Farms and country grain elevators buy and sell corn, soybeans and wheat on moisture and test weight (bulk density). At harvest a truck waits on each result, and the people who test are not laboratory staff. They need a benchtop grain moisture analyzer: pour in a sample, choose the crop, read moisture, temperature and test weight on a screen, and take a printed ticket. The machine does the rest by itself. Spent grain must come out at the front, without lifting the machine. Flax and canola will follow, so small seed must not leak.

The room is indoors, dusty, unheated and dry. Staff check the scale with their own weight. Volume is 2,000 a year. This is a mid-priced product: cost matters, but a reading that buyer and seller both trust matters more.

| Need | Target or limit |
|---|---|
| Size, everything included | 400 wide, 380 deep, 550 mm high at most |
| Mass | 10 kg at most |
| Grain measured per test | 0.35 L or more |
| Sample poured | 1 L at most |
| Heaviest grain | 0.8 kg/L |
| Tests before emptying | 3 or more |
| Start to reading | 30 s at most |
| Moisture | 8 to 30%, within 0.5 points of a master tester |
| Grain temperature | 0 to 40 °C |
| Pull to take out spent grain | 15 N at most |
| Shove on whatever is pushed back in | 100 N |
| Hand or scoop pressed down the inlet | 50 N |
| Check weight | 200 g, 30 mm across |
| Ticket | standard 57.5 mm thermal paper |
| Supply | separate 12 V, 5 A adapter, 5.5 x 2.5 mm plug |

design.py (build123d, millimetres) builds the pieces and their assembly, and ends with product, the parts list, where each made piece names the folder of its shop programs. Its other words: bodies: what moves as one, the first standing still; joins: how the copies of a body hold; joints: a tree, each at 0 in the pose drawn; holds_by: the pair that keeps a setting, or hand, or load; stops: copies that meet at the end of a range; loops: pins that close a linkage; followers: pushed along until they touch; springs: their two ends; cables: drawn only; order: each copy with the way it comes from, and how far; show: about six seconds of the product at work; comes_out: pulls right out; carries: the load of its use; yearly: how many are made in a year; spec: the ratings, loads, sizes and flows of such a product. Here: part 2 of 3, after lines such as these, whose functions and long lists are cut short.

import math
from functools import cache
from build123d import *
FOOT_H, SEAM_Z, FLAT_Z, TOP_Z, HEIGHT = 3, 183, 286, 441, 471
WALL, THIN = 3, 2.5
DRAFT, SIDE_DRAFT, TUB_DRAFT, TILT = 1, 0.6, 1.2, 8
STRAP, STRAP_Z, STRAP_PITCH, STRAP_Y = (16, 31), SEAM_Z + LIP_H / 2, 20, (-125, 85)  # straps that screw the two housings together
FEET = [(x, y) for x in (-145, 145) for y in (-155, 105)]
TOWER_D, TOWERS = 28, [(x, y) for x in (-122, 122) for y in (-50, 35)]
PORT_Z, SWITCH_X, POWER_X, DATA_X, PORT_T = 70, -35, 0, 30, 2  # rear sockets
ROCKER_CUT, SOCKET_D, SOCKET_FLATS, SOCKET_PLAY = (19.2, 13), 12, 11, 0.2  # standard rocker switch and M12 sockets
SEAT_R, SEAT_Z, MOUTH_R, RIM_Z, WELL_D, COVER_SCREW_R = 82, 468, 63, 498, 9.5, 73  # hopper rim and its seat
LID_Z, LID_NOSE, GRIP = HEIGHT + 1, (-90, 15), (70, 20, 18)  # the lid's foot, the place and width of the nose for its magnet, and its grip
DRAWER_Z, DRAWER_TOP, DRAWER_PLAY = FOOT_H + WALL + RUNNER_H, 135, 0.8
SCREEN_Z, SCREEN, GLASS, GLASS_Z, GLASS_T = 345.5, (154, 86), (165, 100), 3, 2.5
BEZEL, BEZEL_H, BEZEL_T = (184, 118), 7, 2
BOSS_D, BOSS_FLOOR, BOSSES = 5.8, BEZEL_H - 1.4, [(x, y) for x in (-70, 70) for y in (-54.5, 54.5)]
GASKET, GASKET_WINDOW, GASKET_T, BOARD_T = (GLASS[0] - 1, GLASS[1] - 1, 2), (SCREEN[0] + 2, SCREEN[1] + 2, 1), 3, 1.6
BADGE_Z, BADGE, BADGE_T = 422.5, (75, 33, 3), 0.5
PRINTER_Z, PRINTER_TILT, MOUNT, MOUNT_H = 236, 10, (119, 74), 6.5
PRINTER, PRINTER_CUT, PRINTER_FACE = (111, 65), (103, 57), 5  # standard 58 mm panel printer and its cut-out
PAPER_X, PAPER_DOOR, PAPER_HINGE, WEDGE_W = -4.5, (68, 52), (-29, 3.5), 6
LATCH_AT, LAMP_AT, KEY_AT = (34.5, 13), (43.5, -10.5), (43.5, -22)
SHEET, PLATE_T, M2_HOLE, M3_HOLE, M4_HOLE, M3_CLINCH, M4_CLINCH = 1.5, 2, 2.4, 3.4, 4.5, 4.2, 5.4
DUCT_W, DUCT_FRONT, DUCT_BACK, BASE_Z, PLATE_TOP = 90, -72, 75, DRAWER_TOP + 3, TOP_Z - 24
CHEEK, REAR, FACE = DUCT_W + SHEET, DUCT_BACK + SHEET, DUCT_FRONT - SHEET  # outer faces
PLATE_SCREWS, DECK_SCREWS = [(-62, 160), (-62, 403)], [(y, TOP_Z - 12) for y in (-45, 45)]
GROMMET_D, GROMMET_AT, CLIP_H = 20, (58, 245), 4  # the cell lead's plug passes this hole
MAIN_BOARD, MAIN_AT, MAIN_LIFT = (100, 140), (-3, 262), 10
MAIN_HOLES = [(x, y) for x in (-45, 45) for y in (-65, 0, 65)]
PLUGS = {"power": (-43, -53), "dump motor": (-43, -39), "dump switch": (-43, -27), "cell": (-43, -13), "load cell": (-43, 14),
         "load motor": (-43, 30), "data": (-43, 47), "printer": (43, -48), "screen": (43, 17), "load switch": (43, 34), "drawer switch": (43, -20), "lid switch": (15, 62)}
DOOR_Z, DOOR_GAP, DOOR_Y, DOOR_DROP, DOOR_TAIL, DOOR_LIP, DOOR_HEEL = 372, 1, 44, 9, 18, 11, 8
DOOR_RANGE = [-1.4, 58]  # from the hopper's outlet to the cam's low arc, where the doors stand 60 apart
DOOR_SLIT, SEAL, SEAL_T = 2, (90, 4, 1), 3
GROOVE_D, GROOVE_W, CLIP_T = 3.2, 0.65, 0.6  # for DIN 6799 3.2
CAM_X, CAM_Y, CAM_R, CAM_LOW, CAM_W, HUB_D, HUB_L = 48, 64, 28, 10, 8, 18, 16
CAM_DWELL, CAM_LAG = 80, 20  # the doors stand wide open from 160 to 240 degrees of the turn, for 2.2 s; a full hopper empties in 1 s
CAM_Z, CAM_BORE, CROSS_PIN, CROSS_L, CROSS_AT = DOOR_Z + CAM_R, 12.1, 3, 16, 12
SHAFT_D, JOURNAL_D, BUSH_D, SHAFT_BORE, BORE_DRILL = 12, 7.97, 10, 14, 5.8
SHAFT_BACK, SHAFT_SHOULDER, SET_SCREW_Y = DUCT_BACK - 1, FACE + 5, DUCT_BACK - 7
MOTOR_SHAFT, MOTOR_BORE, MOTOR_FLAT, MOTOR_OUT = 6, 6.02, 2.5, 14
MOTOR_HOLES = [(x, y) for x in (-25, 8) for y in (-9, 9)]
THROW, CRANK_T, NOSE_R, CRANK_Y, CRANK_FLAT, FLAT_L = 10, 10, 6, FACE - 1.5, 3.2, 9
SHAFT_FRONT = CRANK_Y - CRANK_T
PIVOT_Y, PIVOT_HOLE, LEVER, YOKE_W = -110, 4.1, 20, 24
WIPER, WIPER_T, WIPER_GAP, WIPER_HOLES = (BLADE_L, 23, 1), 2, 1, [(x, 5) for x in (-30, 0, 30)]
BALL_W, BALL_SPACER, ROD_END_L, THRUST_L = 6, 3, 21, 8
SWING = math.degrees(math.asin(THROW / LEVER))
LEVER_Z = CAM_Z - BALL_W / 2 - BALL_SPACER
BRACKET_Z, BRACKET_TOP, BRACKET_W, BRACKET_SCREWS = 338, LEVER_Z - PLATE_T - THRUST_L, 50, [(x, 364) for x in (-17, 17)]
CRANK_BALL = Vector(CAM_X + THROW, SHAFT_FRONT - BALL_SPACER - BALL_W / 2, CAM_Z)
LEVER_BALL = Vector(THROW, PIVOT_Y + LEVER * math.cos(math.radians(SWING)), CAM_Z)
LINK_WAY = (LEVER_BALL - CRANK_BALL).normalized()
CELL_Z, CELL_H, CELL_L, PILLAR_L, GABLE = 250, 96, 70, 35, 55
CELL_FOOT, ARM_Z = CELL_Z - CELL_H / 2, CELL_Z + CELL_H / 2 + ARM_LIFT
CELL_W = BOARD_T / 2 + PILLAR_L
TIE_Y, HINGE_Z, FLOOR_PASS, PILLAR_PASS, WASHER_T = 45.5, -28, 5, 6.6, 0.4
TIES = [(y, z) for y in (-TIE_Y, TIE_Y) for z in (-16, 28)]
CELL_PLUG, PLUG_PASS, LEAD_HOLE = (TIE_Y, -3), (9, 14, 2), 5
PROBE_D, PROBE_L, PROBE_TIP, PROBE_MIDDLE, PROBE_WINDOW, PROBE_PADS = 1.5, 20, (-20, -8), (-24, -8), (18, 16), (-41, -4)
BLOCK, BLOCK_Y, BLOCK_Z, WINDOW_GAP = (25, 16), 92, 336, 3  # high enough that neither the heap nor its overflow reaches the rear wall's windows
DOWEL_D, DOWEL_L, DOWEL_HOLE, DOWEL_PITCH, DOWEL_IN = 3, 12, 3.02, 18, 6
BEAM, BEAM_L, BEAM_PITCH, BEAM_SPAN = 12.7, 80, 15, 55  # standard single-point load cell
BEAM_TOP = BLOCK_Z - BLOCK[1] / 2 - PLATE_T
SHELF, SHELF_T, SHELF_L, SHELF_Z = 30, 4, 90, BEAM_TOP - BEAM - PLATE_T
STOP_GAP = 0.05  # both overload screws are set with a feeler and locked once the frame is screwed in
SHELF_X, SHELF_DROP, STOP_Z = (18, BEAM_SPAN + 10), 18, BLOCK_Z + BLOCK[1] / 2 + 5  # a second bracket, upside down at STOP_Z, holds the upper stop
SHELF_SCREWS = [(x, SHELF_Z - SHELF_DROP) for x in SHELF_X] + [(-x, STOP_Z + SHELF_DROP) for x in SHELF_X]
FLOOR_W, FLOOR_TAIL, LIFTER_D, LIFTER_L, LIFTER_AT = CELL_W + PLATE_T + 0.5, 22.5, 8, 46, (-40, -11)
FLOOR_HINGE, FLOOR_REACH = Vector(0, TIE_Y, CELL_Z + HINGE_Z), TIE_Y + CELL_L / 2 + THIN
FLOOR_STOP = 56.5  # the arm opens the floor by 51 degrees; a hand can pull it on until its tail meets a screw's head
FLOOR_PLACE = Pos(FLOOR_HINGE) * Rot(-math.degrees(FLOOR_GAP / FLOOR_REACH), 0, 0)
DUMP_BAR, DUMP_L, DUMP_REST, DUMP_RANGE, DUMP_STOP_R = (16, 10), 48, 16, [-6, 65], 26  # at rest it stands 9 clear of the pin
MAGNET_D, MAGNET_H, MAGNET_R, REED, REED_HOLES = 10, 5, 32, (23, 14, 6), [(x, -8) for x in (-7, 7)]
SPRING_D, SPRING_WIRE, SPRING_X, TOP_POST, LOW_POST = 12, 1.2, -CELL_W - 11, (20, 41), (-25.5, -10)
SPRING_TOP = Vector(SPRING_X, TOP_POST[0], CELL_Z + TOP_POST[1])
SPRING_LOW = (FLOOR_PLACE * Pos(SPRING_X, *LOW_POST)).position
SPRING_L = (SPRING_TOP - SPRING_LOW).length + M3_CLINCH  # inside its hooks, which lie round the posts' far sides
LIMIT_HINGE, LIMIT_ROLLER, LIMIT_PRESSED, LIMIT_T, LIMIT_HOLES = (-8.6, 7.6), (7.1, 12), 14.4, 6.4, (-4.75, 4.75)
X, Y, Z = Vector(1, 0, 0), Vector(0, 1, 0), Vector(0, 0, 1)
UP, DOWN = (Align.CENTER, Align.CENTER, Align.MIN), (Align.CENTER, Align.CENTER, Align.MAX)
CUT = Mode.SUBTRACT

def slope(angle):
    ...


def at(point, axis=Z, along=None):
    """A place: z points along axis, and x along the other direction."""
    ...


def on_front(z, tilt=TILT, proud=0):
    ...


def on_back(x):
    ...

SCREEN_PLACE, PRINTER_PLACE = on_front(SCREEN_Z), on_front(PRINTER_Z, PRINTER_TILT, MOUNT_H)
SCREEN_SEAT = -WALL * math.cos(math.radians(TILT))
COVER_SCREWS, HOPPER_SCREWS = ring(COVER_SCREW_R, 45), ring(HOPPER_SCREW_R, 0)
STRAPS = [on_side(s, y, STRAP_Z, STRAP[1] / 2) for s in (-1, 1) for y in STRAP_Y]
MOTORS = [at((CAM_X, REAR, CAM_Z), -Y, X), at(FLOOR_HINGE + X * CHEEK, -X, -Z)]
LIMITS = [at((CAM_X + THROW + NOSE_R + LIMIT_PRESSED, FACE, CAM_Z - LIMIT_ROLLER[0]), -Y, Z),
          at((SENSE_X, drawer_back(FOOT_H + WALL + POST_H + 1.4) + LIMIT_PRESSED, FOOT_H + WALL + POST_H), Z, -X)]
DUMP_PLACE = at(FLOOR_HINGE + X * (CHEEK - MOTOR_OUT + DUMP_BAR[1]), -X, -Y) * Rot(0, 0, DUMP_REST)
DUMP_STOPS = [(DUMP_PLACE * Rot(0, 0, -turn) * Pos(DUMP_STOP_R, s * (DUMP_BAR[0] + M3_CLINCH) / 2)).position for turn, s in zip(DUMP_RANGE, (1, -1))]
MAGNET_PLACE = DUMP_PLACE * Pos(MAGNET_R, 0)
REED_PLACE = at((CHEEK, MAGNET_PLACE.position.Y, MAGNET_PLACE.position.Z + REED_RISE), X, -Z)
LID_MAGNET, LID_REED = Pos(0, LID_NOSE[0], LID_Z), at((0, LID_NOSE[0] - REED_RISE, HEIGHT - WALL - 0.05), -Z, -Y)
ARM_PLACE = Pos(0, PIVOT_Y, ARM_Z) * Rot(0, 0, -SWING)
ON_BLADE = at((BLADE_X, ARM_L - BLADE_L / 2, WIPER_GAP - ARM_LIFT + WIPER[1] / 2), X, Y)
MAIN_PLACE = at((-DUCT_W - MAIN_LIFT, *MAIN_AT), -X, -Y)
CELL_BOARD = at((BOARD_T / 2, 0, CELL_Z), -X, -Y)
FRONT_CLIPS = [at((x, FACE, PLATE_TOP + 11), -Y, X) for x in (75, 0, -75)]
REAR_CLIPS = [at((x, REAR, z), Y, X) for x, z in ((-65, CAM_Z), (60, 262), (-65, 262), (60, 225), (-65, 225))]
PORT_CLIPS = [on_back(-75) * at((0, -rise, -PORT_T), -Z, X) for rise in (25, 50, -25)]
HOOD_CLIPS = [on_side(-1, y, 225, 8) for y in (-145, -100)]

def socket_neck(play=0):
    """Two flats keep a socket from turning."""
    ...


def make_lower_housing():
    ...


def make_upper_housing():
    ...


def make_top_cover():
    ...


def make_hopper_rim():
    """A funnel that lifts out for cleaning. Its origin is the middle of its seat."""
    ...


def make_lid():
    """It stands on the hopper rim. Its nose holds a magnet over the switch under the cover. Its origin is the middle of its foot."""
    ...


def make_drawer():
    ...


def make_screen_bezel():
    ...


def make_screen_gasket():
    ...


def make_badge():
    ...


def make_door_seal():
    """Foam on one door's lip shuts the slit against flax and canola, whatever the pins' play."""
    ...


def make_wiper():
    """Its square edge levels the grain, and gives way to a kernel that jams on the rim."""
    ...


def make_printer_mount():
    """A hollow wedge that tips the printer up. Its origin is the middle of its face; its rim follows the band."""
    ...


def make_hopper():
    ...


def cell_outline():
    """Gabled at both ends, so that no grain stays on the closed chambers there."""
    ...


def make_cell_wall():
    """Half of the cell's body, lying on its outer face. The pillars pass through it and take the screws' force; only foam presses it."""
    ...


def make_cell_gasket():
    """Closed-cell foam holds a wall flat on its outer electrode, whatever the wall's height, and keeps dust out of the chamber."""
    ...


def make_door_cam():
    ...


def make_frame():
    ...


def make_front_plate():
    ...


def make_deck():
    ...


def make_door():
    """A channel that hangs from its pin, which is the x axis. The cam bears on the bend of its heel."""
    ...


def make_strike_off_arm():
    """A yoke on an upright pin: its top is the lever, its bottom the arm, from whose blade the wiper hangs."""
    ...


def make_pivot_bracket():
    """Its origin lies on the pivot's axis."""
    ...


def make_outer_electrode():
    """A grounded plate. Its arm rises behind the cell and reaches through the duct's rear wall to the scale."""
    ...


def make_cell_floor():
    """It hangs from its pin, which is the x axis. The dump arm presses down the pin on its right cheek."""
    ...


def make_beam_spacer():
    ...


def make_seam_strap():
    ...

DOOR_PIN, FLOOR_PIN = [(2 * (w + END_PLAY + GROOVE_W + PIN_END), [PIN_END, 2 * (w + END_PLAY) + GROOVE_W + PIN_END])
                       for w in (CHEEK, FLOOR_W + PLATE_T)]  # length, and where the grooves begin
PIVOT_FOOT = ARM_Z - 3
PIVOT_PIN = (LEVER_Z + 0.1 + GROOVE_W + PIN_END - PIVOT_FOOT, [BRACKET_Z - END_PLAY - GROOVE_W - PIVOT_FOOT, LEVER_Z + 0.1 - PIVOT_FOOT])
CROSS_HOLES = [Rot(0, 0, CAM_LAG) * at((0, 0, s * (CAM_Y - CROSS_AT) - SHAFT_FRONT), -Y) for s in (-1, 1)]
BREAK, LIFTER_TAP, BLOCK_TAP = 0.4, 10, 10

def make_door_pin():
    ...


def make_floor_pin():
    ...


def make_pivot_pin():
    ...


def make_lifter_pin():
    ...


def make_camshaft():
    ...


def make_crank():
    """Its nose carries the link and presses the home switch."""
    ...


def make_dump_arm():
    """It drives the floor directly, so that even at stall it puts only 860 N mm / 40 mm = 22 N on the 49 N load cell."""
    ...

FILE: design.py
def make_cell_block():
    """Two dowels at each end set the cell level."""
    with BuildPart() as block:
        Box(2 * CELL_W, *BLOCK)
        with GridLocations(BEAM_PITCH, 0, 2, 1):
            Hole(M4_HOLE / 2, BLOCK[1])
        with Locations(*[at((s * CELL_W, 0, 0), s * X, Y) for s in (-1, 1)]):
            Cylinder(2, BLOCK_TAP, align=DOWN, mode=CUT)
            Cylinder(1.65, BLOCK_TAP + 2.5, align=DOWN, mode=CUT)
            with GridLocations(DOWEL_PITCH, 0, 2, 1):
                Cylinder(DOWEL_HOLE / 2, DOWEL_IN + 2, align=DOWN, mode=CUT)
    return block.part


def make_scale_bracket():
    """A length of angle. Its origin lies on the outer corner, abreast of the overload screw."""
    with BuildPart() as angle:
        with BuildSketch(Plane.YZ.offset(BEAM_SPAN / 2)):
            Polygon((0, 0), (0, -SHELF), (SHELF_T, -SHELF), (SHELF_T, -SHELF_T), (SHELF, -SHELF_T), (SHELF, 0), align=None)
        extrude(amount=SHELF_L / 2, both=True)
        with Locations(*[(BEAM_SPAN + s * BEAM_PITCH / 2, BLOCK_Y - REAR) for s in (-1, 1)]):
            Hole(M4_HOLE / 2, SHELF_T)
        with Locations((0, BLOCK_Y - REAR)):
            Hole(2, SHELF_T)
        with Locations(*[at((x, 0, -SHELF_DROP), Y) for x in SHELF_X]):
            Hole(M4_HOLE / 2, SHELF_T)
    return angle.part


def make_floor_spring():
    # It pulls 13 N with the floor shut and 21 N open, which asks 9 N of the dump arm. Its hooks aren't drawn
    with BuildPart() as spring:
        Cylinder(SPRING_D / 2, SPRING_L, align=UP)
        Hole(SPRING_D / 2 - SPRING_WIRE, SPRING_L)
    return spring.part


def centre_plan():
    with BuildSketch() as plan:
        add(cell_outline())
        with Locations((-TIE_Y, HINGE_Z)):
            Circle(FLOOR_PASS / 2, mode=CUT)
        with Locations(PROBE_MIDDLE):  # the probe stands free in a window; its root is potted in a slot
            RectangleRounded(*PROBE_WINDOW, 3, mode=CUT)
        with Locations(Vector(PROBE_TIP) - X * PROBE_L / 2):
            SlotOverall(PROBE_L + 3, PROBE_D + 0.1, mode=CUT)
    return plan.sketch


def make_centre_electrode():
    with BuildPart() as board:
        extrude(centre_plan(), amount=BOARD_T)
        with Locations(*TIES):
            Hole(1.6, BOARD_T)
    return board.part


def make_main_board():
    with BuildPart() as board:
        with BuildSketch():
            Rectangle(*MAIN_BOARD)
            with Locations(*MAIN_HOLES):
                Circle(1.6, mode=CUT)
        extrude(amount=BOARD_T)
    return board.part


# ---- Bought units

def make_screen_module():
    with BuildPart() as module:
        with Locations((0, 0, SCREEN_SEAT)):
            Box(178, 117, BOARD_T, align=DOWN)
            Box(*GLASS, GLASS_Z - GLASS_T - SCREEN_SEAT, align=UP)
            Box(120, 70, 7, align=DOWN)
            with Locations(*BOSSES):
                Hole(1.6, BOARD_T)
    return module.part


def make_screen_glass():
    with BuildPart() as glass:
        with Locations((0, 0, GLASS_Z)):
            Box(*GLASS, GLASS_T, align=DOWN)
    return glass.part

def make_printer():
    hinge, catch = PAPER_HINGE[0], -(MOUNT_H + WALL)
    with BuildPart() as body:
        with BuildSketch():
            RectangleRounded(*PRINTER, 2.5)
        extrude(amount=PRINTER_FACE)
        fillet(body.faces().sort_by(Axis.Z)[-1].edges(), 1.5)
        Box(*PRINTER_CUT, 48, align=DOWN)
        with BuildSketch(Plane.XZ):  # snap wedges
            Polygon((PRINTER_CUT[0] / 2, catch), (PRINTER_CUT[0] / 2 + 1, catch), (PRINTER_CUT[0] / 2, catch - 8), align=None)
            mirror(about=Plane.YZ)
        extrude(amount=WEDGE_W / 2, both=True)
        with Locations((PAPER_X, hinge - 2 + PAPER_DOOR[1] / 2, PRINTER_FACE)):
            Box(PAPER_DOOR[0] + 1, PAPER_DOOR[1] + 1, 3.3, align=DOWN, mode=CUT)
            Box(59, 42, 46, align=DOWN, mode=CUT)  # bay for 57.5 mm paper
        with Locations(at((PAPER_X, *PAPER_HINGE), X)):
            Cylinder(0.85, PAPER_DOOR[0] + 5, mode=CUT)
        with Locations((PAPER_X + 1.5, hinge + PAPER_DOOR[1] - 2.1, PRINTER_FACE)):  # tear bar
            Box(58, 1.2, 4, align=DOWN)
        with Locations((*LATCH_AT, PRINTER_FACE)):  # latch in its finger well
            Box(8, 23, 4, align=DOWN, mode=CUT)
        with BuildSketch(Plane.YZ.offset(LATCH_AT[0])):
            with Locations((LATCH_AT[1] - 0.5, PRINTER_FACE - 2.4)):
                RectangleRounded(17, 6, 2)
        extrude(amount=3.5, both=True)
        for place, d in ((KEY_AT, 7.4), (LAMP_AT, 4.2)):  # feed key and lamp
            with Locations((*place, PRINTER_FACE - 2)):
                Cylinder(d / 2 + 0.5, 2, align=UP, mode=CUT)
                Cylinder(d / 2, 2.6, align=UP)
            fillet(body.edges(Select.LAST).sort_by(Axis.Z)[-1], d / 4)
    return body.part


def make_printer_door():
    with BuildPart() as door:
        with BuildSketch(Plane.YZ.offset(PAPER_X)):
            with Locations((PAPER_HINGE[0] - 1.5 + (PAPER_DOOR[1] - 1.5) / 2, PAPER_HINGE[1])):
                SlotOverall(PAPER_DOOR[1] - 1.5, 3)
        extrude(amount=PAPER_DOOR[0] / 2, both=True)
        with Locations(at((PAPER_X, *PAPER_HINGE), X)):
            Cylinder(0.75, PAPER_DOOR[0] + 4.6)
    return door.part


def make_paper_roll():
    with BuildPart() as roll:
        Cylinder(20, 57.5)
        Hole(6, 57.5)
    return roll.part


def make_motor():
    with BuildPart() as motor:
        with Locations((-8.5, 0)):
            Box(46, 32, 25, align=DOWN)
        fillet(motor.edges().filter_by(Axis.Z), 3)
        Cylinder(5, 0.8, align=UP)
        Hole(MOTOR_SHAFT / 2 + 0.05, 25)
        with Locations(*MOTOR_HOLES):
            Hole(1.5, 5)
        with Locations(at((-31.5, 0, -12.5), -X)):
            Cylinder(12.2, 31, align=UP)
        with Locations((-66.5, -8, -12.5), (-66.5, 8, -12.5)):  # solder tags
            Box(8, 0.5, 2.8)
    return motor.part


def make_motor_shaft():
    with BuildPart() as shaft:
        with Locations((0, 0, MOTOR_OUT)):
            Cylinder(MOTOR_SHAFT / 2, MOTOR_OUT + 25, align=DOWN)
            with Locations((MOTOR_FLAT + 1, 0)):
                Box(2, MOTOR_SHAFT, 11, align=DOWN, mode=CUT)
    return shaft.part


def make_limit_switch():
    with BuildPart() as case:
        with Locations((0, 2.2)):
            Box(19.8, 10.2, LIMIT_T, align=UP)
        with Locations(*[(x, 0) for x in LIMIT_HOLES]):
            Hole(2.35 / 2, LIMIT_T)
        with Locations((*LIMIT_HINGE, LIMIT_T / 2)):
            Cylinder(1.2, LIMIT_T)
            Cylinder(0.65, 3.8, mode=CUT)
            with Locations((1, 0.7)):
                Box(2, 2, 3.8, mode=CUT)
        with Locations(*[(x, -6.1, LIMIT_T / 2) for x in (-8, 0.8, 8)]):  # solder terminals
            Box(0.5, 6.4, 3.2)
    return case.part


def make_limit_lever():
    with BuildPart() as lever:
        with BuildSketch(Plane.XY.offset(LIMIT_T / 2)):
            with Locations(LIMIT_HINGE):
                Circle(0.6)
                with Locations(Rot(0, 0, 3.5)):
                    Rectangle(16, 0.3, align=(Align.MIN, Align.CENTER))
            with Locations(LIMIT_ROLLER):
                Circle(LIMIT_PRESSED - LIMIT_ROLLER[1])
                Rectangle(2, 3.5, align=(Align.CENTER, Align.MAX))
        extrude(amount=1.8, both=True)
    return lever.part


def make_load_cell():
    with BuildPart() as beam:
        with Locations((BEAM_SPAN / 2, 0)):
            Box(BEAM_L, BEAM, BEAM, align=DOWN)
        with Locations(*[at((BEAM_SPAN / 2 + x, 0, -BEAM / 2), Y) for x in (-4, 4)]):
            Hole(5, BEAM)
        with Locations(*[(x + s * BEAM_PITCH / 2, 0) for x in (0, BEAM_SPAN) for s in (-1, 1)]):
            Hole(2, BEAM)
    return beam.part


def make_rod_end():
    """The ball's bore runs along z, the shank along x."""
    with BuildPart() as eye:
        Cylinder(6, 4.5)
        with Locations(at((ROD_END_L, 0, 0), X)):
            Cylinder(2.2, ROD_END_L - 5, align=DOWN)
            Cylinder(3.25, 12, align=DOWN)
            Cylinder(1.5, 10, align=DOWN, mode=CUT)
        Sphere(4, mode=CUT)
    return eye.part


def make_rod_end_ball():
    with BuildPart() as ball:
        Sphere(3.97)
        Box(10, 10, BALL_W, mode=Mode.INTERSECT)
        Hole(1.5, BALL_W)
    return ball.part


def make_rocker_switch():
    with BuildPart() as housing:
        Box(21, 15, 2, align=UP)
        Box(18.9, 12.7, 12.5, align=DOWN)
        with BuildSketch(Plane.XZ):  # snap wedges
            Polygon((9.4, -PORT_T), (10.3, -PORT_T - 0.1), (9.4, -8), align=None)
            mirror(about=Plane.YZ)
        extrude(amount=2.9, both=True)
        with Locations((0, 0, -4.6)):
            Box(16.9, 11.3, 8, align=UP, mode=CUT)
        with Locations(at((0, 0, 1), Y)):
            Cylinder(0.65, 12.2, mode=CUT)
        with Locations((0, 0, -12.5), (7, 0, -12.5)):  # tabs
            Box(0.8, 4.8, 7.5, align=DOWN)
    return housing.part


def make_rocker():
    with BuildPart() as rocker:
        with BuildSketch(Plane.XZ):
            with Locations(Location((0, 1), 10)):
                Polygon((0, 1.3), (-7.8, 2.7), (-7.8, -2), (7.8, -2), (7.8, 2.7), align=None)
        extrude(amount=5.5, both=True)
        with Locations(at((0, 0, 1), Y)):
            Cylinder(0.6, 12.1)
    return rocker.part


def panel_socket(mouth):
    with BuildPart() as socket:
        Cylinder(6.9, 2, align=UP)
        extrude(socket_neck(), amount=-14)
        with BuildSketch(Plane.XY.offset(2)):
            add(mouth)
        extrude(amount=-10, mode=CUT)
        with Locations((0, 0, -14), (0, -4, -14)):  # solder tags
            Box(2.2, 0.4, 4.5, align=DOWN)
    return socket.part


def make_grommet(hole, panel, flange, t, bore, skin=0, pierced=0):
    with BuildPart() as grommet:
        Cylinder(flange / 2, panel + 2 * t)
        Cylinder(flange / 2, panel, mode=CUT)
        Cylinder(hole / 2, panel)
        with Locations((0, 0, panel / 2 + t - skin)):
            Cylinder(bore / 2, panel + 2 * t, align=DOWN, mode=CUT)
        if pierced:
            Hole(pierced / 2, panel + t)
    return grommet.part


def make_reed_switch():
    """Its contact lies along x, in the thick half."""
    with BuildPart() as case:
        Box(REED[0], REED[1] / 2, REED[2], align=UP)
        with Locations((0, -REED[1] / 2 - 0.25)):
            Box(REED[0], REED[1] / 2 + 0.5, REED[2] / 2, align=UP)
        with Locations(*REED_HOLES):
            Hole(1.6, REED[2])
    return case.part


def make_cable_clip():
    """The leads run along x."""
    with BuildPart() as clip:
        Box(16, 16, 1.5, align=UP)
        with BuildSketch(Plane.YZ):
            with Locations((0, CLIP_H)):
                Circle(3.7)
                Circle(2.5, mode=CUT)
                Rectangle(1, 4, align=(Align.CENTER, Align.MIN), mode=CUT)
        extrude(amount=3, both=True)
    return clip.part

# ---- Standard parts

def screw(d, length, head_d, head_h):
    with BuildPart() as part:
        Cylinder(head_d / 2, head_h, align=UP)
        fillet(part.edges().sort_by(Axis.Z)[-1], 0.65 * head_h)
        Cylinder(d / 2, length, align=DOWN)
        with BuildSketch(Plane.XY.offset(head_h)):
            RegularPolygon(0.32 * d, 6, major_radius=False)
        extrude(amount=-0.6 * head_h, mode=CUT)
    return part.part


def button(d, length):
    return screw(d, length, 1.9 * d, 0.55 * d)


def sleeve(bore, *steps):
    """A round part from steps of diameter, from and to."""
    with BuildPart() as part:
        for d, z0, z1 in steps:
            with Locations((0, 0, z0)):
                Cylinder(d / 2, z1 - z0, align=UP)
        if bore:
            Hole(bore / 2, 100)
    return part.part


def hexagon(d, flats, height, depth=None, stud=0):
    """A nut, or a standoff that is tapped to a depth and may end in a stud."""
    with BuildPart() as part:
        with BuildSketch():
            RegularPolygon(flats / 2, 6, major_radius=False)
        extrude(amount=height)
        with Locations((0, 0, height), *[(0, 0, 0)] * (not stud)):
            Hole(d / 2, depth or height)
        if stud:
            Cylinder(d / 2, stud, align=DOWN)
    return part.part


def make_e_clip():
    with BuildPart() as clip:
        with BuildSketch():
            Circle(3.5)
            Circle(GROOVE_D / 2, mode=CUT)
            Polygon((0, -1.1), (4, -1.9), (4, 1.9), (0, 1.1), align=None, mode=CUT)
        extrude(amount=CLIP_T)
    return clip.part


if __name__ == "__main__":
    m3x6, m3x8, m3x10, m3x16 = [button(3, length) for length in (6, 8, 10, 16)]
    m4x6, m4x8, m4x10, m4x16, m4x30 = [button(4, length) for length in (6, 8, 10, 16, 30)]
    m2x10, tapping, m2_nut, thin_nut = screw(2, 10, 4, 1.6), screw(2.9, 9.5, 5.5, 2.4), hexagon(2, 4, 1.6), hexagon(3, 5.5, 1.5)
    clinch3, clinch4 = sleeve(3, (M3_CLINCH, -0.9, 0), (6.3, 0, 1.5)), sleeve(4, (M4_CLINCH, -0.9, 0), (7.9, 0, 2))
    post10, post12, ball_spacer = sleeve(3, (M3_CLINCH, 0, 10)), sleeve(3, (M3_CLINCH, 0, 12)), sleeve(3.2, (6, 0, BALL_SPACER))
    male, female = hexagon(3, 5.5, PILLAR_L, 8, 6), hexagon(3, 5.5, PILLAR_L, 8)
    foot, spring_pin, socket_nut = sleeve(0, (20, -FOOT_H, 0)), sleeve(1.8, (CROSS_PIN, -CROSS_L / 2, CROSS_L / 2)), hexagon(SOCKET_D, 14, 4.3)
    motor, motor_shaft, limit, limit_lever = make_motor(), make_motor_shaft(), make_limit_switch(), make_limit_lever()
    rod_end, ball, clip, set_screw = make_rod_end(), make_rod_end_ball(), make_e_clip(), sleeve(0, (3, -4, 0))
    cable_clip, door, strap, bracket, post_screw = make_cable_clip(), make_door(), make_seam_strap(), make_scale_bracket(), screw(2.2, 13, 4.2, 1.8)
    tooth_washer, dowel, lock_nut, m4_nut = sleeve(3.2, (6, 0, WASHER_T)), sleeve(0, (DOWEL_D, 0, DOWEL_L)), hexagon(3, 5.5, 4), hexagon(4, 7, 3.2)
    cell_gasket = make_cell_gasket()
    magnet, reed = sleeve(0, (MAGNET_D, 0, MAGNET_H)), make_reed_switch()
    door_pin, door_cam, cell_wall, electrode, spacer = make_door_pin(), make_door_cam(), make_cell_wall(), make_outer_electrode(), make_beam_spacer()

    sides, pin_z, link = (-1, 1), DOOR_Z + DOOR_DROP, LINK_WAY
    door_pins = [at((-DOOR_PIN[0] / 2, s * DOOR_Y, pin_z), X, -Z) for s in sides]
    floor_pin, pivot_pin = at(FLOOR_HINGE - X * FLOOR_PIN[0] / 2, X, -Y), at((0, PIVOT_Y, PIVOT_FOOT), Z, Y)
    shaft = at((CAM_X, SHAFT_FRONT, CAM_Z), Y, X)
    lifter, low_post = FLOOR_PLACE * at((FLOOR_W, *LIFTER_AT), X), FLOOR_PLACE * at((-FLOOR_W, *LOW_POST), -X)
    top_post, spring_way = at((-CELL_W, SPRING_TOP.Y, SPRING_TOP.Z), -X), (SPRING_TOP - SPRING_LOW).normalized()
    post_ends, washer = [top_post * Pos(0, 0, 12), low_post * Pos(0, 0, 10)], sleeve(3.2, (9, 0, 0.8))
    switch_screws, post_screws = [[place * Pos(x, 0) for x in LIMIT_HOLES] for place in LIMITS]
    wiper_screws = [ARM_PLACE * ON_BLADE * Pos(p) for p in WIPER_HOLES]
    cell_screws = [at((s * (CELL_W + PLATE_T), y, CELL_Z + z), s * X) for s in sides for y, z in TIES]
    lead_holes = [at((s * (CELL_W + PLATE_T / 2), CELL_PLUG[0], CELL_Z + CELL_PLUG[1]), X) for s in sides]
    assembly = Compound(children=[
        Location() * make_lower_housing(),  # Lower housing-1
        Location() * make_upper_housing(),  # Upper housing-1
        Location() * make_top_cover(),  # Top cover-1
        Pos(0, 0, SEAT_Z) * make_hopper_rim(),  # Hopper rim-1
        Pos(0, 0, LID_Z) * make_lid(),  # Lid-1
        Location() * make_drawer(),  # Drawer-1
        *[Pos(x, y, FOOT_H) * foot for x, y in FEET],  # Foot
        SCREEN_PLACE * make_screen_bezel(),  # Screen bezel-1
        SCREEN_PLACE * Pos(0, 0, BEZEL_H - BEZEL_T - GASKET_T) * make_screen_gasket(),  # Screen gasket-1
        SCREEN_PLACE * make_screen_module(),  # Screen module-1
        SCREEN_PLACE * make_screen_glass(),  # Screen glass-1
        *[SCREEN_PLACE * at((x, y, SCREEN_SEAT - BOARD_T), -Z) * tapping for x, y in BOSSES],  # Bezel screw
        on_front(BADGE_Z) * make_badge(),  # Badge-1
        PRINTER_PLACE * make_printer_mount(),  # Printer mount-1
        PRINTER_PLACE * make_printer(),  # Printer-1
        PRINTER_PLACE * make_printer_door(),  # Printer door-1
        PRINTER_PLACE * at((PAPER_X, -6, -21), X) * make_paper_roll(),  # Paper roll-1
        on_back(SWITCH_X) * make_rocker_switch(),  # Power switch-1
        on_back(SWITCH_X) * make_rocker(),  # Rocker-1
        on_back(POWER_X) * panel_socket(Circle(3.15) - Circle(1.2)),  # Power socket-1
        on_back(DATA_X) * panel_socket(SlotOverall(8.4, 2.6)),  # Data socket-1
        *[on_back(x) * at((0, 0, -PORT_T), -Z) * socket_nut for x in (POWER_X, DATA_X)],  # Socket nut
        Location() * make_frame(),  # Frame-1
        Location() * make_front_plate(),  # Front plate-1
        Location() * make_deck(),  # Deck-1
        *[Pos(x, y, BASE_Z + SHEET) * clinch4 for x, y in TOWERS],  # Frame nut
        *[at((s * DUCT_W, y, z), -s * X) * clinch4 for s in sides for y, z in PLATE_SCREWS + DECK_SCREWS],  # Frame nut
        *[at((x, DUCT_BACK, z), -Y) * clinch4 for x, z in SHELF_SCREWS],  # Frame nut
        *[at((x, DUCT_FRONT, z), Y) * clinch4 for x, z in BRACKET_SCREWS],  # Frame nut
        *[at((x, y, TOP_Z - SHEET), -Z) * clinch4 for x, y in COVER_SCREWS],  # Frame nut
        *[at((x, y, BASE_Z - WALL), -Z) * m4x8 for x, y in TOWERS],  # Frame screw
        *[at((x, REAR + SHELF_T, z), Y) * m4x8 for x, z in SHELF_SCREWS],  # Frame screw
        *[at((s * (CHEEK + SHEET), y, z), s * X) * m4x6 for s in sides for y, z in PLATE_SCREWS + DECK_SCREWS],  # Plate screw
        *[at((x, FACE - PLATE_T, z), -Y) * m4x6 for x, z in BRACKET_SCREWS],  # Plate screw
        *[Pos(x, y, TOP_Z + 2 * WALL) * m4x10 for x, y in COVER_SCREWS],  # Screw M4
        *[at((s * (CELL_W + PLATE_T), BLOCK_Y, BLOCK_Z), s * X) * m4x10 for s in sides],  # Screw M4
        *[at((s * (CELL_W - DOWEL_IN), BLOCK_Y + k * DOWEL_PITCH / 2, BLOCK_Z), s * X) * dowel for s in sides for k in sides],  # Dowel
        at((-DUCT_W - SHEET / 2, *GROMMET_AT), X) * make_grommet(GROMMET_D, SHEET, 25, 2, 15, 0.8, 3),  # Grommet-1
        *[place * cable_clip for place in FRONT_CLIPS + REAR_CLIPS + PORT_CLIPS + HOOD_CLIPS],  # Cable clip
        Pos(0, 0, DOOR_Z + DOOR_GAP) * make_hopper(),  # Hopper-1
        *[at((x, y, TOP_Z - SHEET), -Z) * clinch3 for x, y in HOPPER_SCREWS],  # Hopper nut
        *[Pos(x, y, TOP_Z + THIN) * m3x6 for x, y in HOPPER_SCREWS],  # Screw M3
        Pos(0, -DOOR_Y, pin_z) * Rot(0, 0, 180) * door,  # Front door-1
        Pos(0, DOOR_Y, pin_z) * door,  # Rear door-1
        at((0, DOOR_SLIT / 2, DOOR_Z - 2 * PLATE_T - SEAL[1] / 2), -Y, X) * make_door_seal(),  # Door seal-1
        *[place * door_pin for place in door_pins],  # Door pin
        floor_pin * make_floor_pin(),  # Floor pin-1
        pivot_pin * make_pivot_pin(),  # Pivot pin-1
        *[place * Pos(0, 0, z + 0.025) * clip for place, pin in zip([*door_pins, floor_pin, pivot_pin], (DOOR_PIN, DOOR_PIN, FLOOR_PIN, PIVOT_PIN)) for z in pin[1]],  # E-clip
        *[place * motor for place in MOTORS],  # Motor

        *[place * motor_shaft for place in (MOTORS[0], DUMP_PLACE * Pos(0, 0, DUMP_BAR[1] - MOTOR_OUT) * Rot(0, 0, 90))],  # Motor shaft
        *[place * Pos(x, y, SHEET) * m3x6 for place in MOTORS for x, y in MOTOR_HOLES],  # Screw M3
        shaft * make_camshaft(),  # Camshaft-1
        at((CAM_X + MOTOR_FLAT + 4, SET_SCREW_Y, CAM_Z), X) * set_screw,  # Set screw-1
        DUMP_PLACE * at((0, MOTOR_FLAT + 4, DUMP_BAR[1] / 2), Y) * set_screw,  # Set screw-2
        Pos(CAM_X, CRANK_Y - CRANK_T / 2, CAM_Z + CRANK_FLAT + 4) * set_screw,  # Set screw-3
        *[at((CAM_X, s * CAM_Y, CAM_Z), -s * Y, s * X) * Rot(0, 0, -s * CAM_LAG) * door_cam for s in sides],  # Door cam
        *[shaft * place * spring_pin for place in CROSS_HOLES],  # Spring pin
        at((CAM_X, FACE, CAM_Z), -Y) * sleeve(8.04, (BUSH_D, -4.5, 0), (15, 0, 1)),  # Bush-1
        at((CAM_X, CRANK_Y, CAM_Z), -Y, X) * make_crank(),  # Crank-1
        at(CRANK_BALL, -Y) * ball,  # Rod end ball-1
        at(LEVER_BALL) * ball,  # Rod end ball-2
        at(CRANK_BALL, link.cross(Z), link) * rod_end,  # Rod end-1
        at(LEVER_BALL, Z, -link) * rod_end,  # Rod end-2
        at((CRANK_BALL + LEVER_BALL) / 2 + link * 10, link) * sleeve(0, (3, -20, 0)),  # Link rod-1
        *[at(end + way * ROD_END_L, way) * thin_nut for end, way in ((CRANK_BALL, link), (LEVER_BALL, -link))],  # Link nut
        *[at(end - way * BALL_W / 2, -way) * ball_spacer for end, way in ((CRANK_BALL, -Y), (LEVER_BALL, Z))],  # Ball spacer
        *[at(end + way * BALL_W / 2, way) * m3x16 for end, way in ((CRANK_BALL, -Y), (LEVER_BALL, Z))],  # Link screw
        at((LEVER_BALL.X, LEVER_BALL.Y, LEVER_Z - PLATE_T), -Z) * lock_nut,  # Lever nut-1
        ARM_PLACE * make_strike_off_arm(),  # Strike-off arm-1
        ARM_PLACE * ON_BLADE * make_wiper(),  # Wiper-1
        *[place * Pos(0, 0, WIPER_T + 0.8) * m3x10 for place in wiper_screws],  # Wiper screw
        *[place * at((0, 0, -PLATE_T), -Z, X) * lock_nut for place in wiper_screws],  # Lever nut
        Pos(0, PIVOT_Y, BRACKET_Z) * make_pivot_bracket(),  # Pivot bracket-1
        Pos(0, PIVOT_Y, BRACKET_TOP) * sleeve(4.3, (8, 0, THRUST_L)),  # Thrust sleeve-1
        *[place * limit for place in LIMITS],  # Home switch
        *[place * limit_lever for place in LIMITS],  # Switch lever
        *[place * Pos(0, 0, LIMIT_T) * m2x10 for place in switch_screws],  # Switch screw
        *[place * at((0, 0, -SHEET), -Z) * m2_nut for place in switch_screws],  # Switch nut
        *[place * Pos(0, 0, LIMIT_T) * post_screw for place in post_screws],  # Post screw
        CELL_BOARD * make_centre_electrode(),  # Centre electrode-1
        CELL_BOARD * at((*PROBE_TIP, BOARD_T / 2), -X) * sleeve(0, (PROBE_D, 0, PROBE_L)),  # Grain probe-1
        *[at((s * BOARD_T / 2, 0, CELL_Z), s * X, k * Y) * cell_gasket for s in sides for k in sides],  # Cell gasket
        *[at((s * CELL_W, 0, CELL_Z), -s * X, -s * Y) * cell_wall for s in sides],  # Cell wall
        *[at((x, 0, CELL_Z), X, Y) * electrode for x in (-CELL_W - PLATE_T, CELL_W)],  # Outer electrode
        lead_holes[0] * make_grommet(LEAD_HOLE, PLATE_T, 8, 1.5, 3),  # Cell grommet-1
        lead_holes[1] * make_grommet(LEAD_HOLE, PLATE_T, 8, 1.5, 3, 0.8),  # Blind grommet-1
        *[at((-BOARD_T / 2, y, CELL_Z + z), -X, Z) * male for y, z in TIES],  # Cell stud
        *[at((BOARD_T / 2, y, CELL_Z + z), X, Z) * female for y, z in TIES],  # Cell standoff
        *[place * tooth_washer for place in cell_screws],  # Cell washer
        *[place * Pos(0, 0, WASHER_T) * m3x8 for place in cell_screws],  # Cell screw
        FLOOR_PLACE * make_cell_floor(),  # Cell floor-1
        lifter * at((0, 0, PLATE_T + LIFTER_L), -Z) * make_lifter_pin(),  # Lifter pin-1
        lifter * sleeve(0, (4, 0, 10)),  # Lifter stud-1
        top_post * post12,  # Spring post-1
        low_post * post10,  # Standoff
        *[place * washer for place in post_ends + [place * Pos(0, 0, WIPER_T) for place in wiper_screws]],  # Post washer
        *[place * Pos(0, 0, 0.8) * m3x6 for place in post_ends],  # Screw M3
        at(SPRING_LOW - spring_way * M3_CLINCH / 2, spring_way) * make_floor_spring(),  # Floor spring-1
        DUMP_PLACE * make_dump_arm(),  # Dump arm-1
        *[place * magnet for place in (MAGNET_PLACE, LID_MAGNET)],  # Magnet
        *[place * reed for place in (REED_PLACE, LID_REED)],  # Reed switch
        Pos(0, BLOCK_Y, BLOCK_Z) * make_cell_block(),  # Cell block-1
        Pos(0, BLOCK_Y, BEAM_TOP) * make_load_cell(),  # Load cell-1

        *[Pos(x, BLOCK_Y, z) * spacer for x, z in ((BEAM_SPAN, SHELF_Z), (0, BEAM_TOP))],  # Beam spacer
        *[at((0, REAR, z), s * Z, s * X) * bracket for z, s in ((SHELF_Z, 1), (STOP_Z, -1))],  # Scale bracket
        *[at((BEAM_SPAN + s * BEAM_PITCH / 2, BLOCK_Y, SHELF_Z - SHELF_T), -Z) * m4x16 for s in sides],  # Beam screw
        *[at((0, BLOCK_Y, z + s * (STOP_GAP + 16)), s * Z) * m4x16 for z, s in ((BEAM_TOP - BEAM, -1), (BLOCK_Z + BLOCK[1] / 2, 1))],  # Beam screw
        *[at((0, BLOCK_Y, z + s * SHELF_T), s * Z) * m4_nut for z, s in ((SHELF_Z, -1), (STOP_Z, 1))],  # Overload nut
        *[Pos(s * BEAM_PITCH / 2, BLOCK_Y, BLOCK_Z + BLOCK[1] / 2) * m4x30 for s in sides],  # Block screw
        MAIN_PLACE * make_main_board(),  # Main board-1
        *[MAIN_PLACE * Pos(x, y, -MAIN_LIFT) * post10 for x, y in MAIN_HOLES],  # Standoff
        *[MAIN_PLACE * Pos(x, y, BOARD_T) * m3x6 for x, y in MAIN_HOLES],  # Screw M3
        *[at((CHEEK, p.Y, p.Z), -X) * post10 for p in DUMP_STOPS],  # Standoff
        *[REED_PLACE * at((x, y, -SHEET), -Z) * clinch3 for x, y in REED_HOLES],  # Clinch nut
        *[REED_PLACE * Pos(x, y, REED[2] / 2) * m3x6 for x, y in REED_HOLES],  # Screw M3
        *[place * strap for place in STRAPS],  # Seam strap
        *[place * Pos(s * STRAP_PITCH / 2, 0, SHEET) * clinch3 for place in STRAPS for s in sides],  # Clinch nut
        *[place * Pos(s * STRAP_PITCH / 2, 0, -WALL - 0.12) * Rot(180, 0, 0) * m3x6 for s in sides for place in STRAPS],  # Screw M3
    ])


def n(name, *numbers):
    """Copies by name: one number, or the first and the last."""
    return [f"{name}-{k}" for k in range(numbers[0], numbers[-1] + 1)]


def spot(place, *point):
    return (place * Pos(*point)).position


def put(copies, way=None, travel=30):
    return {"put": copies, "from": way, "travel": travel} if way else {"put": copies}


def made(name, material, finish, **more):
    return {name: {"folder": name.lower().replace(" ", "_").replace("-", "_"), "material": material, "finish": finish, **more}}


def unit(name, material, finish, grams, **more):
    return {"bought": name, "material": material, "finish": finish, "grams": grams, **more}


def thread(d, start, end, male=False, pitch=None):
    return {"male": male, "d": d, "pitch": pitch or {3: 0.5, 4: 0.7}[d], "from": start, "to": end}


def lead(d, colour, *points):
    points = [Vector(p) for p in points]
    ways = [(points[min(k + 1, len(points) - 1)] - points[max(k - 1, 0)]).normalized() for k in range(len(points))]
    return {"d": d, "finish": f"{colour} plastic", "through": [["frame", p, way] for p, way in zip(points, ways)]}


def clipped(clips, aside=0):
    """A lead's points at both ends of each of these cable clips."""
    return [spot(place, x, aside, CLIP_H) for place in clips for x in (6, -6)]


def plug(name, pin=0):
    """The last two points of a lead: in front of its socket on the main board, and on it."""
    x, y = PLUGS[name]
    return spot(MAIN_PLACE, x, y + pin, 22), spot(MAIN_PLACE, x, y + pin, BOARD_T)


CASE, GALVANISED, STAINLESS, ALUMINIUM = "#17181c plastic", "galvanised steel DX51D", "stainless steel 304", "aluminium 5052-H32"
SCREEN_UNIT, PRINTER_UNIT = "7 inch TFT touchscreen module, 800 x 480, serial, 5 V 2.5 W", "panel thermal printer, 58 mm, serial, 12 V, 111 x 65"
MOTOR_UNIT, LIMIT_UNIT = "self-locking worm gearmotor 12 V 3.6 W, 6 rpm, 1.5 N m, 6 mm D shaft", "sealed roller-lever limit switch, IP67, gold contacts 0.1 A, 20 mm, solder terminals"
ROCKER_UNIT, ROD_END_UNIT = "rectangular rocker switch 21 x 15, cut-out 19.2 x 13, 1-pole, 6 A", "M3 rod end bearing, tapped shank, 3 mm ball bore, 2.4 kN"
PAIR = (("red", 1), ("black", -1))
PORT_WAY, SCREEN_WAY, CAM_WAY = Vector(0, 1, -slope(DRAFT)), Vector(0, -1, slope(TILT)), Vector(slope(CAM_LAG), 0, 1)
WIPER_WAY, DUMP_WAY = Vector(1, -slope(SWING), 0), Vector(0, slope(DUMP_REST), 1)

product = {
    "name": "Benchtop grain moisture analyzer",
    "yearly": 2000,
    "pieces": {
        **made("Lower housing", "ABS", CASE), **made("Upper housing", "ABS", CASE), **made("Top cover", "ABS", CASE),
        **made("Hopper rim", "ABS", CASE), **made("Drawer", "ABS", CASE), **made("Hopper", "ABS", CASE),  # these three in an antistatic grade
        **made("Screen bezel", "ABS", CASE), **made("Printer mount", "ABS", CASE), **made("Lid", "ABS", CASE),
        **made("Screen gasket", "foam", "black foam"), **made("Door seal", "foam", "black foam"), **made("Wiper", "rubber NBR", "black rubber"), **made("Badge", "PET", "#d8d5dc plastic"),
        **made("Frame", GALVANISED, "zinc steel"), **made("Front plate", GALVANISED, "zinc steel"),
        **made("Deck", GALVANISED, "zinc steel"), **made("Pivot bracket", GALVANISED, "zinc steel"), **made("Seam strap", GALVANISED, "zinc steel"),
        **made("Front door", STAINLESS, "stainless steel", folder="door"), **made("Rear door", STAINLESS, "stainless steel", folder="door"),
        **made("Strike-off arm", STAINLESS, "stainless steel"),
        **made("Door pin", "free-cutting steel 11SMnPb30", "nickel"), **made("Floor pin", "free-cutting steel 11SMnPb30", "nickel"),
        **made("Pivot pin", "free-cutting steel 11SMnPb30", "nickel"),
        **made("Lifter pin", "stainless steel 303", "stainless steel", threads=[thread(4, (0, 0, LIFTER_L), (0, 0, LIFTER_L - LIFTER_TAP))]),
        **made("Camshaft", "stainless steel 303", "stainless steel"), **made("Crank", "aluminium 6061-T6", "aluminium"),
        **made("Door cam", "acetal (POM)", "white plastic"), **made("Dump arm", "aluminium 6061-T6", "aluminium"), **made("Cell wall", "PC", "grey plastic"),
        **made("Cell gasket", "foam", "black foam"),
        **made("Outer electrode", ALUMINIUM, "nickel"), **made("Cell floor", ALUMINIUM, "aluminium"), **made("Beam spacer", ALUMINIUM, "aluminium"),
        **made("Cell block", "aluminium 6061-T6", "aluminium"), **made("Scale bracket", "aluminium 6063-T6", "aluminium", threads=[thread(4, (0, BLOCK_Y - REAR, 0), (0, BLOCK_Y - REAR, -SHELF_T))]),
        **made("Floor spring", STAINLESS, "stainless steel"),
        **made("Centre electrode", "FR4", "green plastic"), **made("Main board", "FR4", "green plastic"),
        "Screen module": unit(SCREEN_UNIT, "FR4", "dark grey plastic", 200), "Screen glass": unit(SCREEN_UNIT, "glass", "#3f6fe0 plastic", 40),
        "Printer": unit(PRINTER_UNIT, "ABS", "#222227 plastic", 170), "Printer door": unit(PRINTER_UNIT, "ABS", "#26262c plastic", 11),
        "Paper roll": unit(PRINTER_UNIT, "paper", "white paper", 50, prop=True),  # the printer is sold with its first roll in it
        "Motor": unit(MOTOR_UNIT, "zinc alloy", "zinc alloy", 147, threads=[thread(3, (x, y, 0), (x, y, -5)) for x, y in MOTOR_HOLES]),
        "Motor shaft": unit(MOTOR_UNIT, "steel", "steel", 8.6),
        "Home switch": unit(LIMIT_UNIT, "pbt", "black plastic", 1.6), "Switch lever": unit(LIMIT_UNIT, "stainless steel 301", "stainless steel", 0.25),
        "Reed switch": unit("sealed reed switch, normally open, 10 to 20 AT, flange mount 23 x 14 x 6, with two leads", "pbt", "black plastic", 3),
        "Grain probe": unit("NTC thermistor probe 10k, stainless sheath 1.5 x 20, with two leads", STAINLESS, "stainless steel", 0.2),
        "Power switch": unit(ROCKER_UNIT, "pa66", "black plastic", 2.8), "Rocker": unit(ROCKER_UNIT, "pa66", "black plastic", 0.9),
        "Power socket": unit("DC power jack 5.5 x 2.5 for a 12 mm panel hole, 24 V 5 A", "pa6, glass-filled", "black plastic", 2.6, threads=[thread(12, (0, 0, -14), (0, 0, 0), True, 1)]),
        "Data socket": unit("USB-C panel socket, M12, with lead", "pa6, glass-filled", "black plastic", 4, threads=[thread(12, (0, 0, -14), (0, 0, 0), True, 1)]),
        "Socket nut": unit("panel nut M12 x 1, 14 across flats", "brass", "nickel", 2, threads=[thread(12, (0, 0, 0), (0, 0, 4.3), pitch=1)]),
        "Load cell": unit("single-point load cell 5 kg, 80 x 12.7 x 12.7, M4", "aluminium", "aluminium", 30,
                          threads=[thread(4, (x + s * BEAM_PITCH / 2, 0, 0), (x + s * BEAM_PITCH / 2, 0, -BEAM)) for x in (0, BEAM_SPAN) for s in (-1, 1)]),
        "Rod end": unit(ROD_END_UNIT, "zinc steel", "zinc steel", 5.5, threads=[thread(3, (ROD_END_L, 0, 0), (ROD_END_L - 10, 0, 0))]),
        "Rod end ball": unit(ROD_END_UNIT, "bearing steel", "chrome", 1.5),
        "Cell stud": unit("brass hex pillar M3 x 35 with a 6 mm stud", "brass", "brass", 7.6,
                          threads=[thread(3, (0, 0, 0), (0, 0, -6), True), thread(3, (0, 0, PILLAR_L), (0, 0, PILLAR_L - 8))]),
        "Cell standoff": unit("hexagon standoff M3 x 35, 5.5 across flats, brass", "brass", "brass", 6.8,
                              threads=[thread(3, (0, 0, 0), (0, 0, 8)), thread(3, (0, 0, PILLAR_L), (0, 0, PILLAR_L - 8))]),
        "Cell washer": unit("serrated lock washer DIN 6798 A, 3.2 x 6 x 0.4", STAINLESS, "stainless steel", 0.06),  # locks the screw and earths the plate
        "Bush": unit("flanged plain bush 8 x 10 x 5.5, flange 15, plastic", "filled pa6 with solid lubricant", "dark grey plastic", 0.4),
        "Ball spacer": unit("round spacer M3 x 3, bore 3.2, outside 6, aluminium", "aluminium", "aluminium", 0.16),
        "Post washer": unit("plain washer ISO 7093, 3.2 x 9 x 0.8", "zinc steel", "zinc steel", 0.35),
        "Thrust sleeve": unit("round spacer M4 x 8, bore 4.3, outside 8, nylon", "nylon", "white plastic", 0.3),
        "Spring pin": unit("slotted spring pin ISO 8752 3 x 16, heavy duty", "spring steel", "blackened steel", 0.5),
        "Grommet": unit("rubber grommet, blind, for a 20 mm hole, 20 x 15, 1.5 mm panel", "rubber", "black rubber", 2.1, flexible=True),  # pierced; it comes threaded on the cell lead
        "Blind grommet": unit("rubber grommet, blind, groove 5 x 2", "rubber", "black rubber", 0.2, flexible=True),
        "Cell grommet": unit("rubber grommet, open, bore 3, groove 5 x 2", "rubber", "black rubber", 0.2, flexible=True),
        "Cable clip": unit("self-adhesive cable clip 16 x 16, for 5 mm", "pa66", "white plastic", 0.6),

        **{name: {"bought": size} for name, size in {
            "Foot": "FOOT 20x3", "Bezel screw": "TAPPING 2.9x9.5", "Frame nut": "CLINCH M4", "Hopper nut": "CLINCH M3", "Standoff": "STANDOFF M3x10",
            "Spring post": "STANDOFF M3x12", "Plate screw": "ISO7380 M4x6", "Frame screw": "ISO7380 M4x8", "Screw M4": "ISO7380 M4x10",
            "Screw M3": "ISO7380 M3x6", "Cell screw": "ISO7380 M3x8", "Wiper screw": "ISO7380 M3x10", "Link screw": "ISO7380 M3x16",
            "Clinch nut": "CLINCH M3", "Lifter stud": "STUD M4x10", "Dowel": "ISO2338 3x12", "Magnet": "MAGNET 10x5", "Post screw": "TAPPING 2.2x13",
            "Beam screw": "ISO7380 M4x16", "Block screw": "ISO7380 M4x30", "Switch screw": "ISO7045 M2x10", "Switch nut": "ISO4032 M2", "Set screw": "ISO4026 M3x4",
            "Link rod": "ROD M3x20", "Link nut": "ISO4035 M3", "Lever nut": "ISO10511 M3", "Overload nut": "ISO4032 M4", "E-clip": "DIN6799 3.2"}.items()},
    },
    "bodies": {
        # The cell hangs on the load cell and sinks a few hundredths with it; it counts with the frame
        "frame": ["Lower housing-1"],
        "drawer": ["Drawer-1"],
        "camshaft": ["Motor shaft-1", "Camshaft-1", "Set screw-1", "Set screw-3", *n("Door cam", 1, 2), *n("Spring pin", 1, 2), "Crank-1", "Ball spacer-1", "Rod end ball-1", "Link screw-1"],
        "link": [*n("Rod end", 1, 2), "Link rod-1", *n("Link nut", 1, 2)],
        "arm": ["Strike-off arm-1", "Ball spacer-2", "Rod end ball-2", "Link screw-2", "Wiper-1", *n("Wiper screw", 1, 3), *n("Post washer", 3, 5), *n("Lever nut", 1, 4)],
        "front door": ["Front door-1"], "rear door": ["Rear door-1", "Door seal-1"],
        "dump arm": ["Motor shaft-2", "Dump arm-1", "Set screw-2", "Magnet-1"],
        "floor": ["Cell floor-1", "Lifter pin-1", "Lifter stud-1", "Standoff-1", "Post washer-2", "Screw M3-14"],
        "load lever": ["Switch lever-1"], "drawer lever": ["Switch lever-2"], "rocker": ["Rocker-1"], "paper door": ["Printer door-1"],
    },
    "joins": [
        # Feet, badge, gaskets, door seal and cable clips are self-adhesive; probe, magnets and the lid's reed switch are set in epoxy
        *[[c, "Lower housing-1", "glue"] for c in n("Foot", 1, 4)], ["Badge-1", "Upper housing-1", "glue"], ["Screen gasket-1", "Screen bezel-1", "glue"],
        *[[c, holder, "glue"] for c, holder in zip(n("Cable clip", 1, 13), 3 * ["Front plate-1"] + 5 * ["Frame-1"] + 3 * ["Lower housing-1"] + 2 * ["Upper housing-1"])],
        *[[c, "Centre electrode-1", "glue"] for c in n("Cell gasket", 1, 4)],
        ["Door seal-1", "Rear door-1", "glue"], ["Grain probe-1", "Centre electrode-1", "glue"], ["Magnet-1", "Dump arm-1", "glue"],
        ["Magnet-2", "Lid-1", "glue"], ["Reed switch-2", "Top cover-1", "glue"],
        ["Printer-1", "Upper housing-1", "snap"], ["Paper roll-1", "Printer-1", "rests"], ["Power switch-1", "Lower housing-1", "snap"], ["Hopper rim-1", "Top cover-1", "rests"], ["Lid-1", "Hopper rim-1", "rests"],
        ["Grommet-1", "Frame-1", "snap"], ["Cell grommet-1", "Outer electrode-1", "snap"], ["Blind grommet-1", "Outer electrode-2", "snap"],
        # Nuts, standoffs, stud and spring post are self-clinching: the sheet flows into a groove under each head
        *[[c, "Frame-1", "press"] for c in n("Frame nut", 1, 16) + n("Standoff", 2, 9) + n("Clinch nut", 1, 2)], *[[c, "Front plate-1", "press"] for c in n("Frame nut", 17, 18)],
        *[[c, "Deck-1", "press"] for c in n("Frame nut", 19, 22) + n("Hopper nut", 1, 4)], ["Spring post-1", "Outer electrode-1", "press"],
        *[[c, "Cell floor-1", "press"] for c in ("Standoff-1", "Lifter stud-1")], *[[c, f"Seam strap-{k}", "press"] for k in (1, 2, 3, 4) for c in n("Clinch nut", 2 * k + 1, 2 * k + 2)],
        # Bush and spring pins are sold oversize and drawn as fitted; the crank shuts in the bush's flange
        ["Bush-1", "Front plate-1", "press"], *[[c, "Camshaft-1", "press"] for c in n("Spring pin", 1, 2)],
        # Removable thread locker, in metal only: where screws turn or shake, and on the dowels, which go in by hand and stand proud to be pulled
        ["Set screw-1", "Camshaft-1", "glue"], ["Set screw-2", "Dump arm-1", "glue"], ["Set screw-3", "Crank-1", "glue"], ["Link screw-1", "Crank-1", "glue"],
        ["Lifter stud-1", "Lifter pin-1", "glue"], ["Screw M3-14", "Standoff-1", "glue"], *[[*pair, "glue"] for pair in zip(n("Switch screw", 1, 2), n("Switch nut", 1, 2))],
        *[[c, "Cell block-1", "glue"] for c in n("Dowel", 1, 4)],
    ],
    "joints": [
        {"name": "load", "type": "hinge", "on": "frame", "moves": "camshaft", "at": (CAM_X, 0, CAM_Z), "axis": -Y, "holds_by": ["Motor-1", "Motor shaft-1"]},
        {"name": "link", "type": "ball", "on": "camshaft", "moves": "link", "at": CRANK_BALL, "axis": Y, "range": {"tilt": [-13, 13], "lean": [-13, 13]}},
        {"name": "strike", "type": "hinge", "on": "frame", "moves": "arm", "at": (0, PIVOT_Y, ARM_Z), "axis": Z, "range": [0, 2 * SWING]},
        *[{"name": name, "type": "hinge", "on": "frame", "moves": name, "at": (0, s * DOOR_Y, DOOR_Z + DOOR_DROP), "axis": s * X, "range": DOOR_RANGE}
          for name, s in (("front door", -1), ("rear door", 1))],
        {"name": "dump", "type": "hinge", "on": "frame", "moves": "dump arm", "at": MOTORS[1].position, "axis": X, "range": DUMP_RANGE, "holds_by": ["Motor-2", "Motor shaft-2"]},
        {"name": "floor", "type": "hinge", "on": "frame", "moves": "floor", "at": FLOOR_HINGE, "axis": X, "range": [0, FLOOR_STOP]},
        *[{"name": name, "type": "hinge", "on": "frame", "moves": name, "at": spot(place, *LIMIT_HINGE, LIMIT_T / 2), "axis": axis, "range": [-8.5, 1.5]}
          for name, place, axis in zip(("load lever", "drawer lever"), LIMITS, (Y, -Z))],
        {"name": "drawer", "type": "slide", "on": "frame", "moves": "drawer", "at": (0, 0, DRAWER_Z), "axis": -Y, "range": [0, 275], "comes_out": True},
        {"name": "power", "type": "hinge", "on": "frame", "moves": "rocker", "at": spot(on_back(SWITCH_X), 0, 0, 1), "axis": (0, -slope(DRAFT), -1), "range": [0, 20],
         "holds_by": ["Power switch-1", "Rocker-1"]},
        {"name": "paper door", "type": "hinge", "on": "frame", "moves": "paper door", "at": spot(PRINTER_PLACE, 0, *PAPER_HINGE), "axis": X, "range": [0, 100],
         "holds_by": ["Printer-1", "Printer door-1"]},  # the printer's latch and feed key move too, but are drawn as part of its body
    ],
    "loops": [{"between": ["link", "arm"], "type": "ball", "at": LEVER_BALL, "axis": Z}],
    "stops": [{"joint": "drawer", "at": 0, "between": ["Drawer-1", "Lower housing-1"]}, {"joint": "floor", "at": 0, "between": ["Cell floor-1", "Cell wall-1"]},
              {"joint": "floor", "at": FLOOR_STOP, "between": ["Cell floor-1", "Cell screw-3"]},
              *[{"joint": "dump", "at": end, "between": ["Dump arm-1", post]} for end, post in zip(DUMP_RANGE, n("Standoff", 8, 9))]],
    "followers": [
        {"joint": "front door", "between": ["Front door-1", "Door cam-1"], "toward": 1}, {"joint": "rear door", "between": ["Rear door-1", "Door cam-2"], "toward": 1},
        {"joint": "floor", "between": ["Lifter pin-1", "Dump arm-1"], "toward": -1},
        {"joint": "load lever", "between": ["Switch lever-1", "Crank-1"], "toward": -1}, {"joint": "drawer lever", "between": ["Switch lever-2", "Drawer-1"], "toward": -1},
    ],
    "springs": [{"copy": "Floor spring-1", "from": ["frame", SPRING_TOP], "to": ["floor", SPRING_LOW]}],
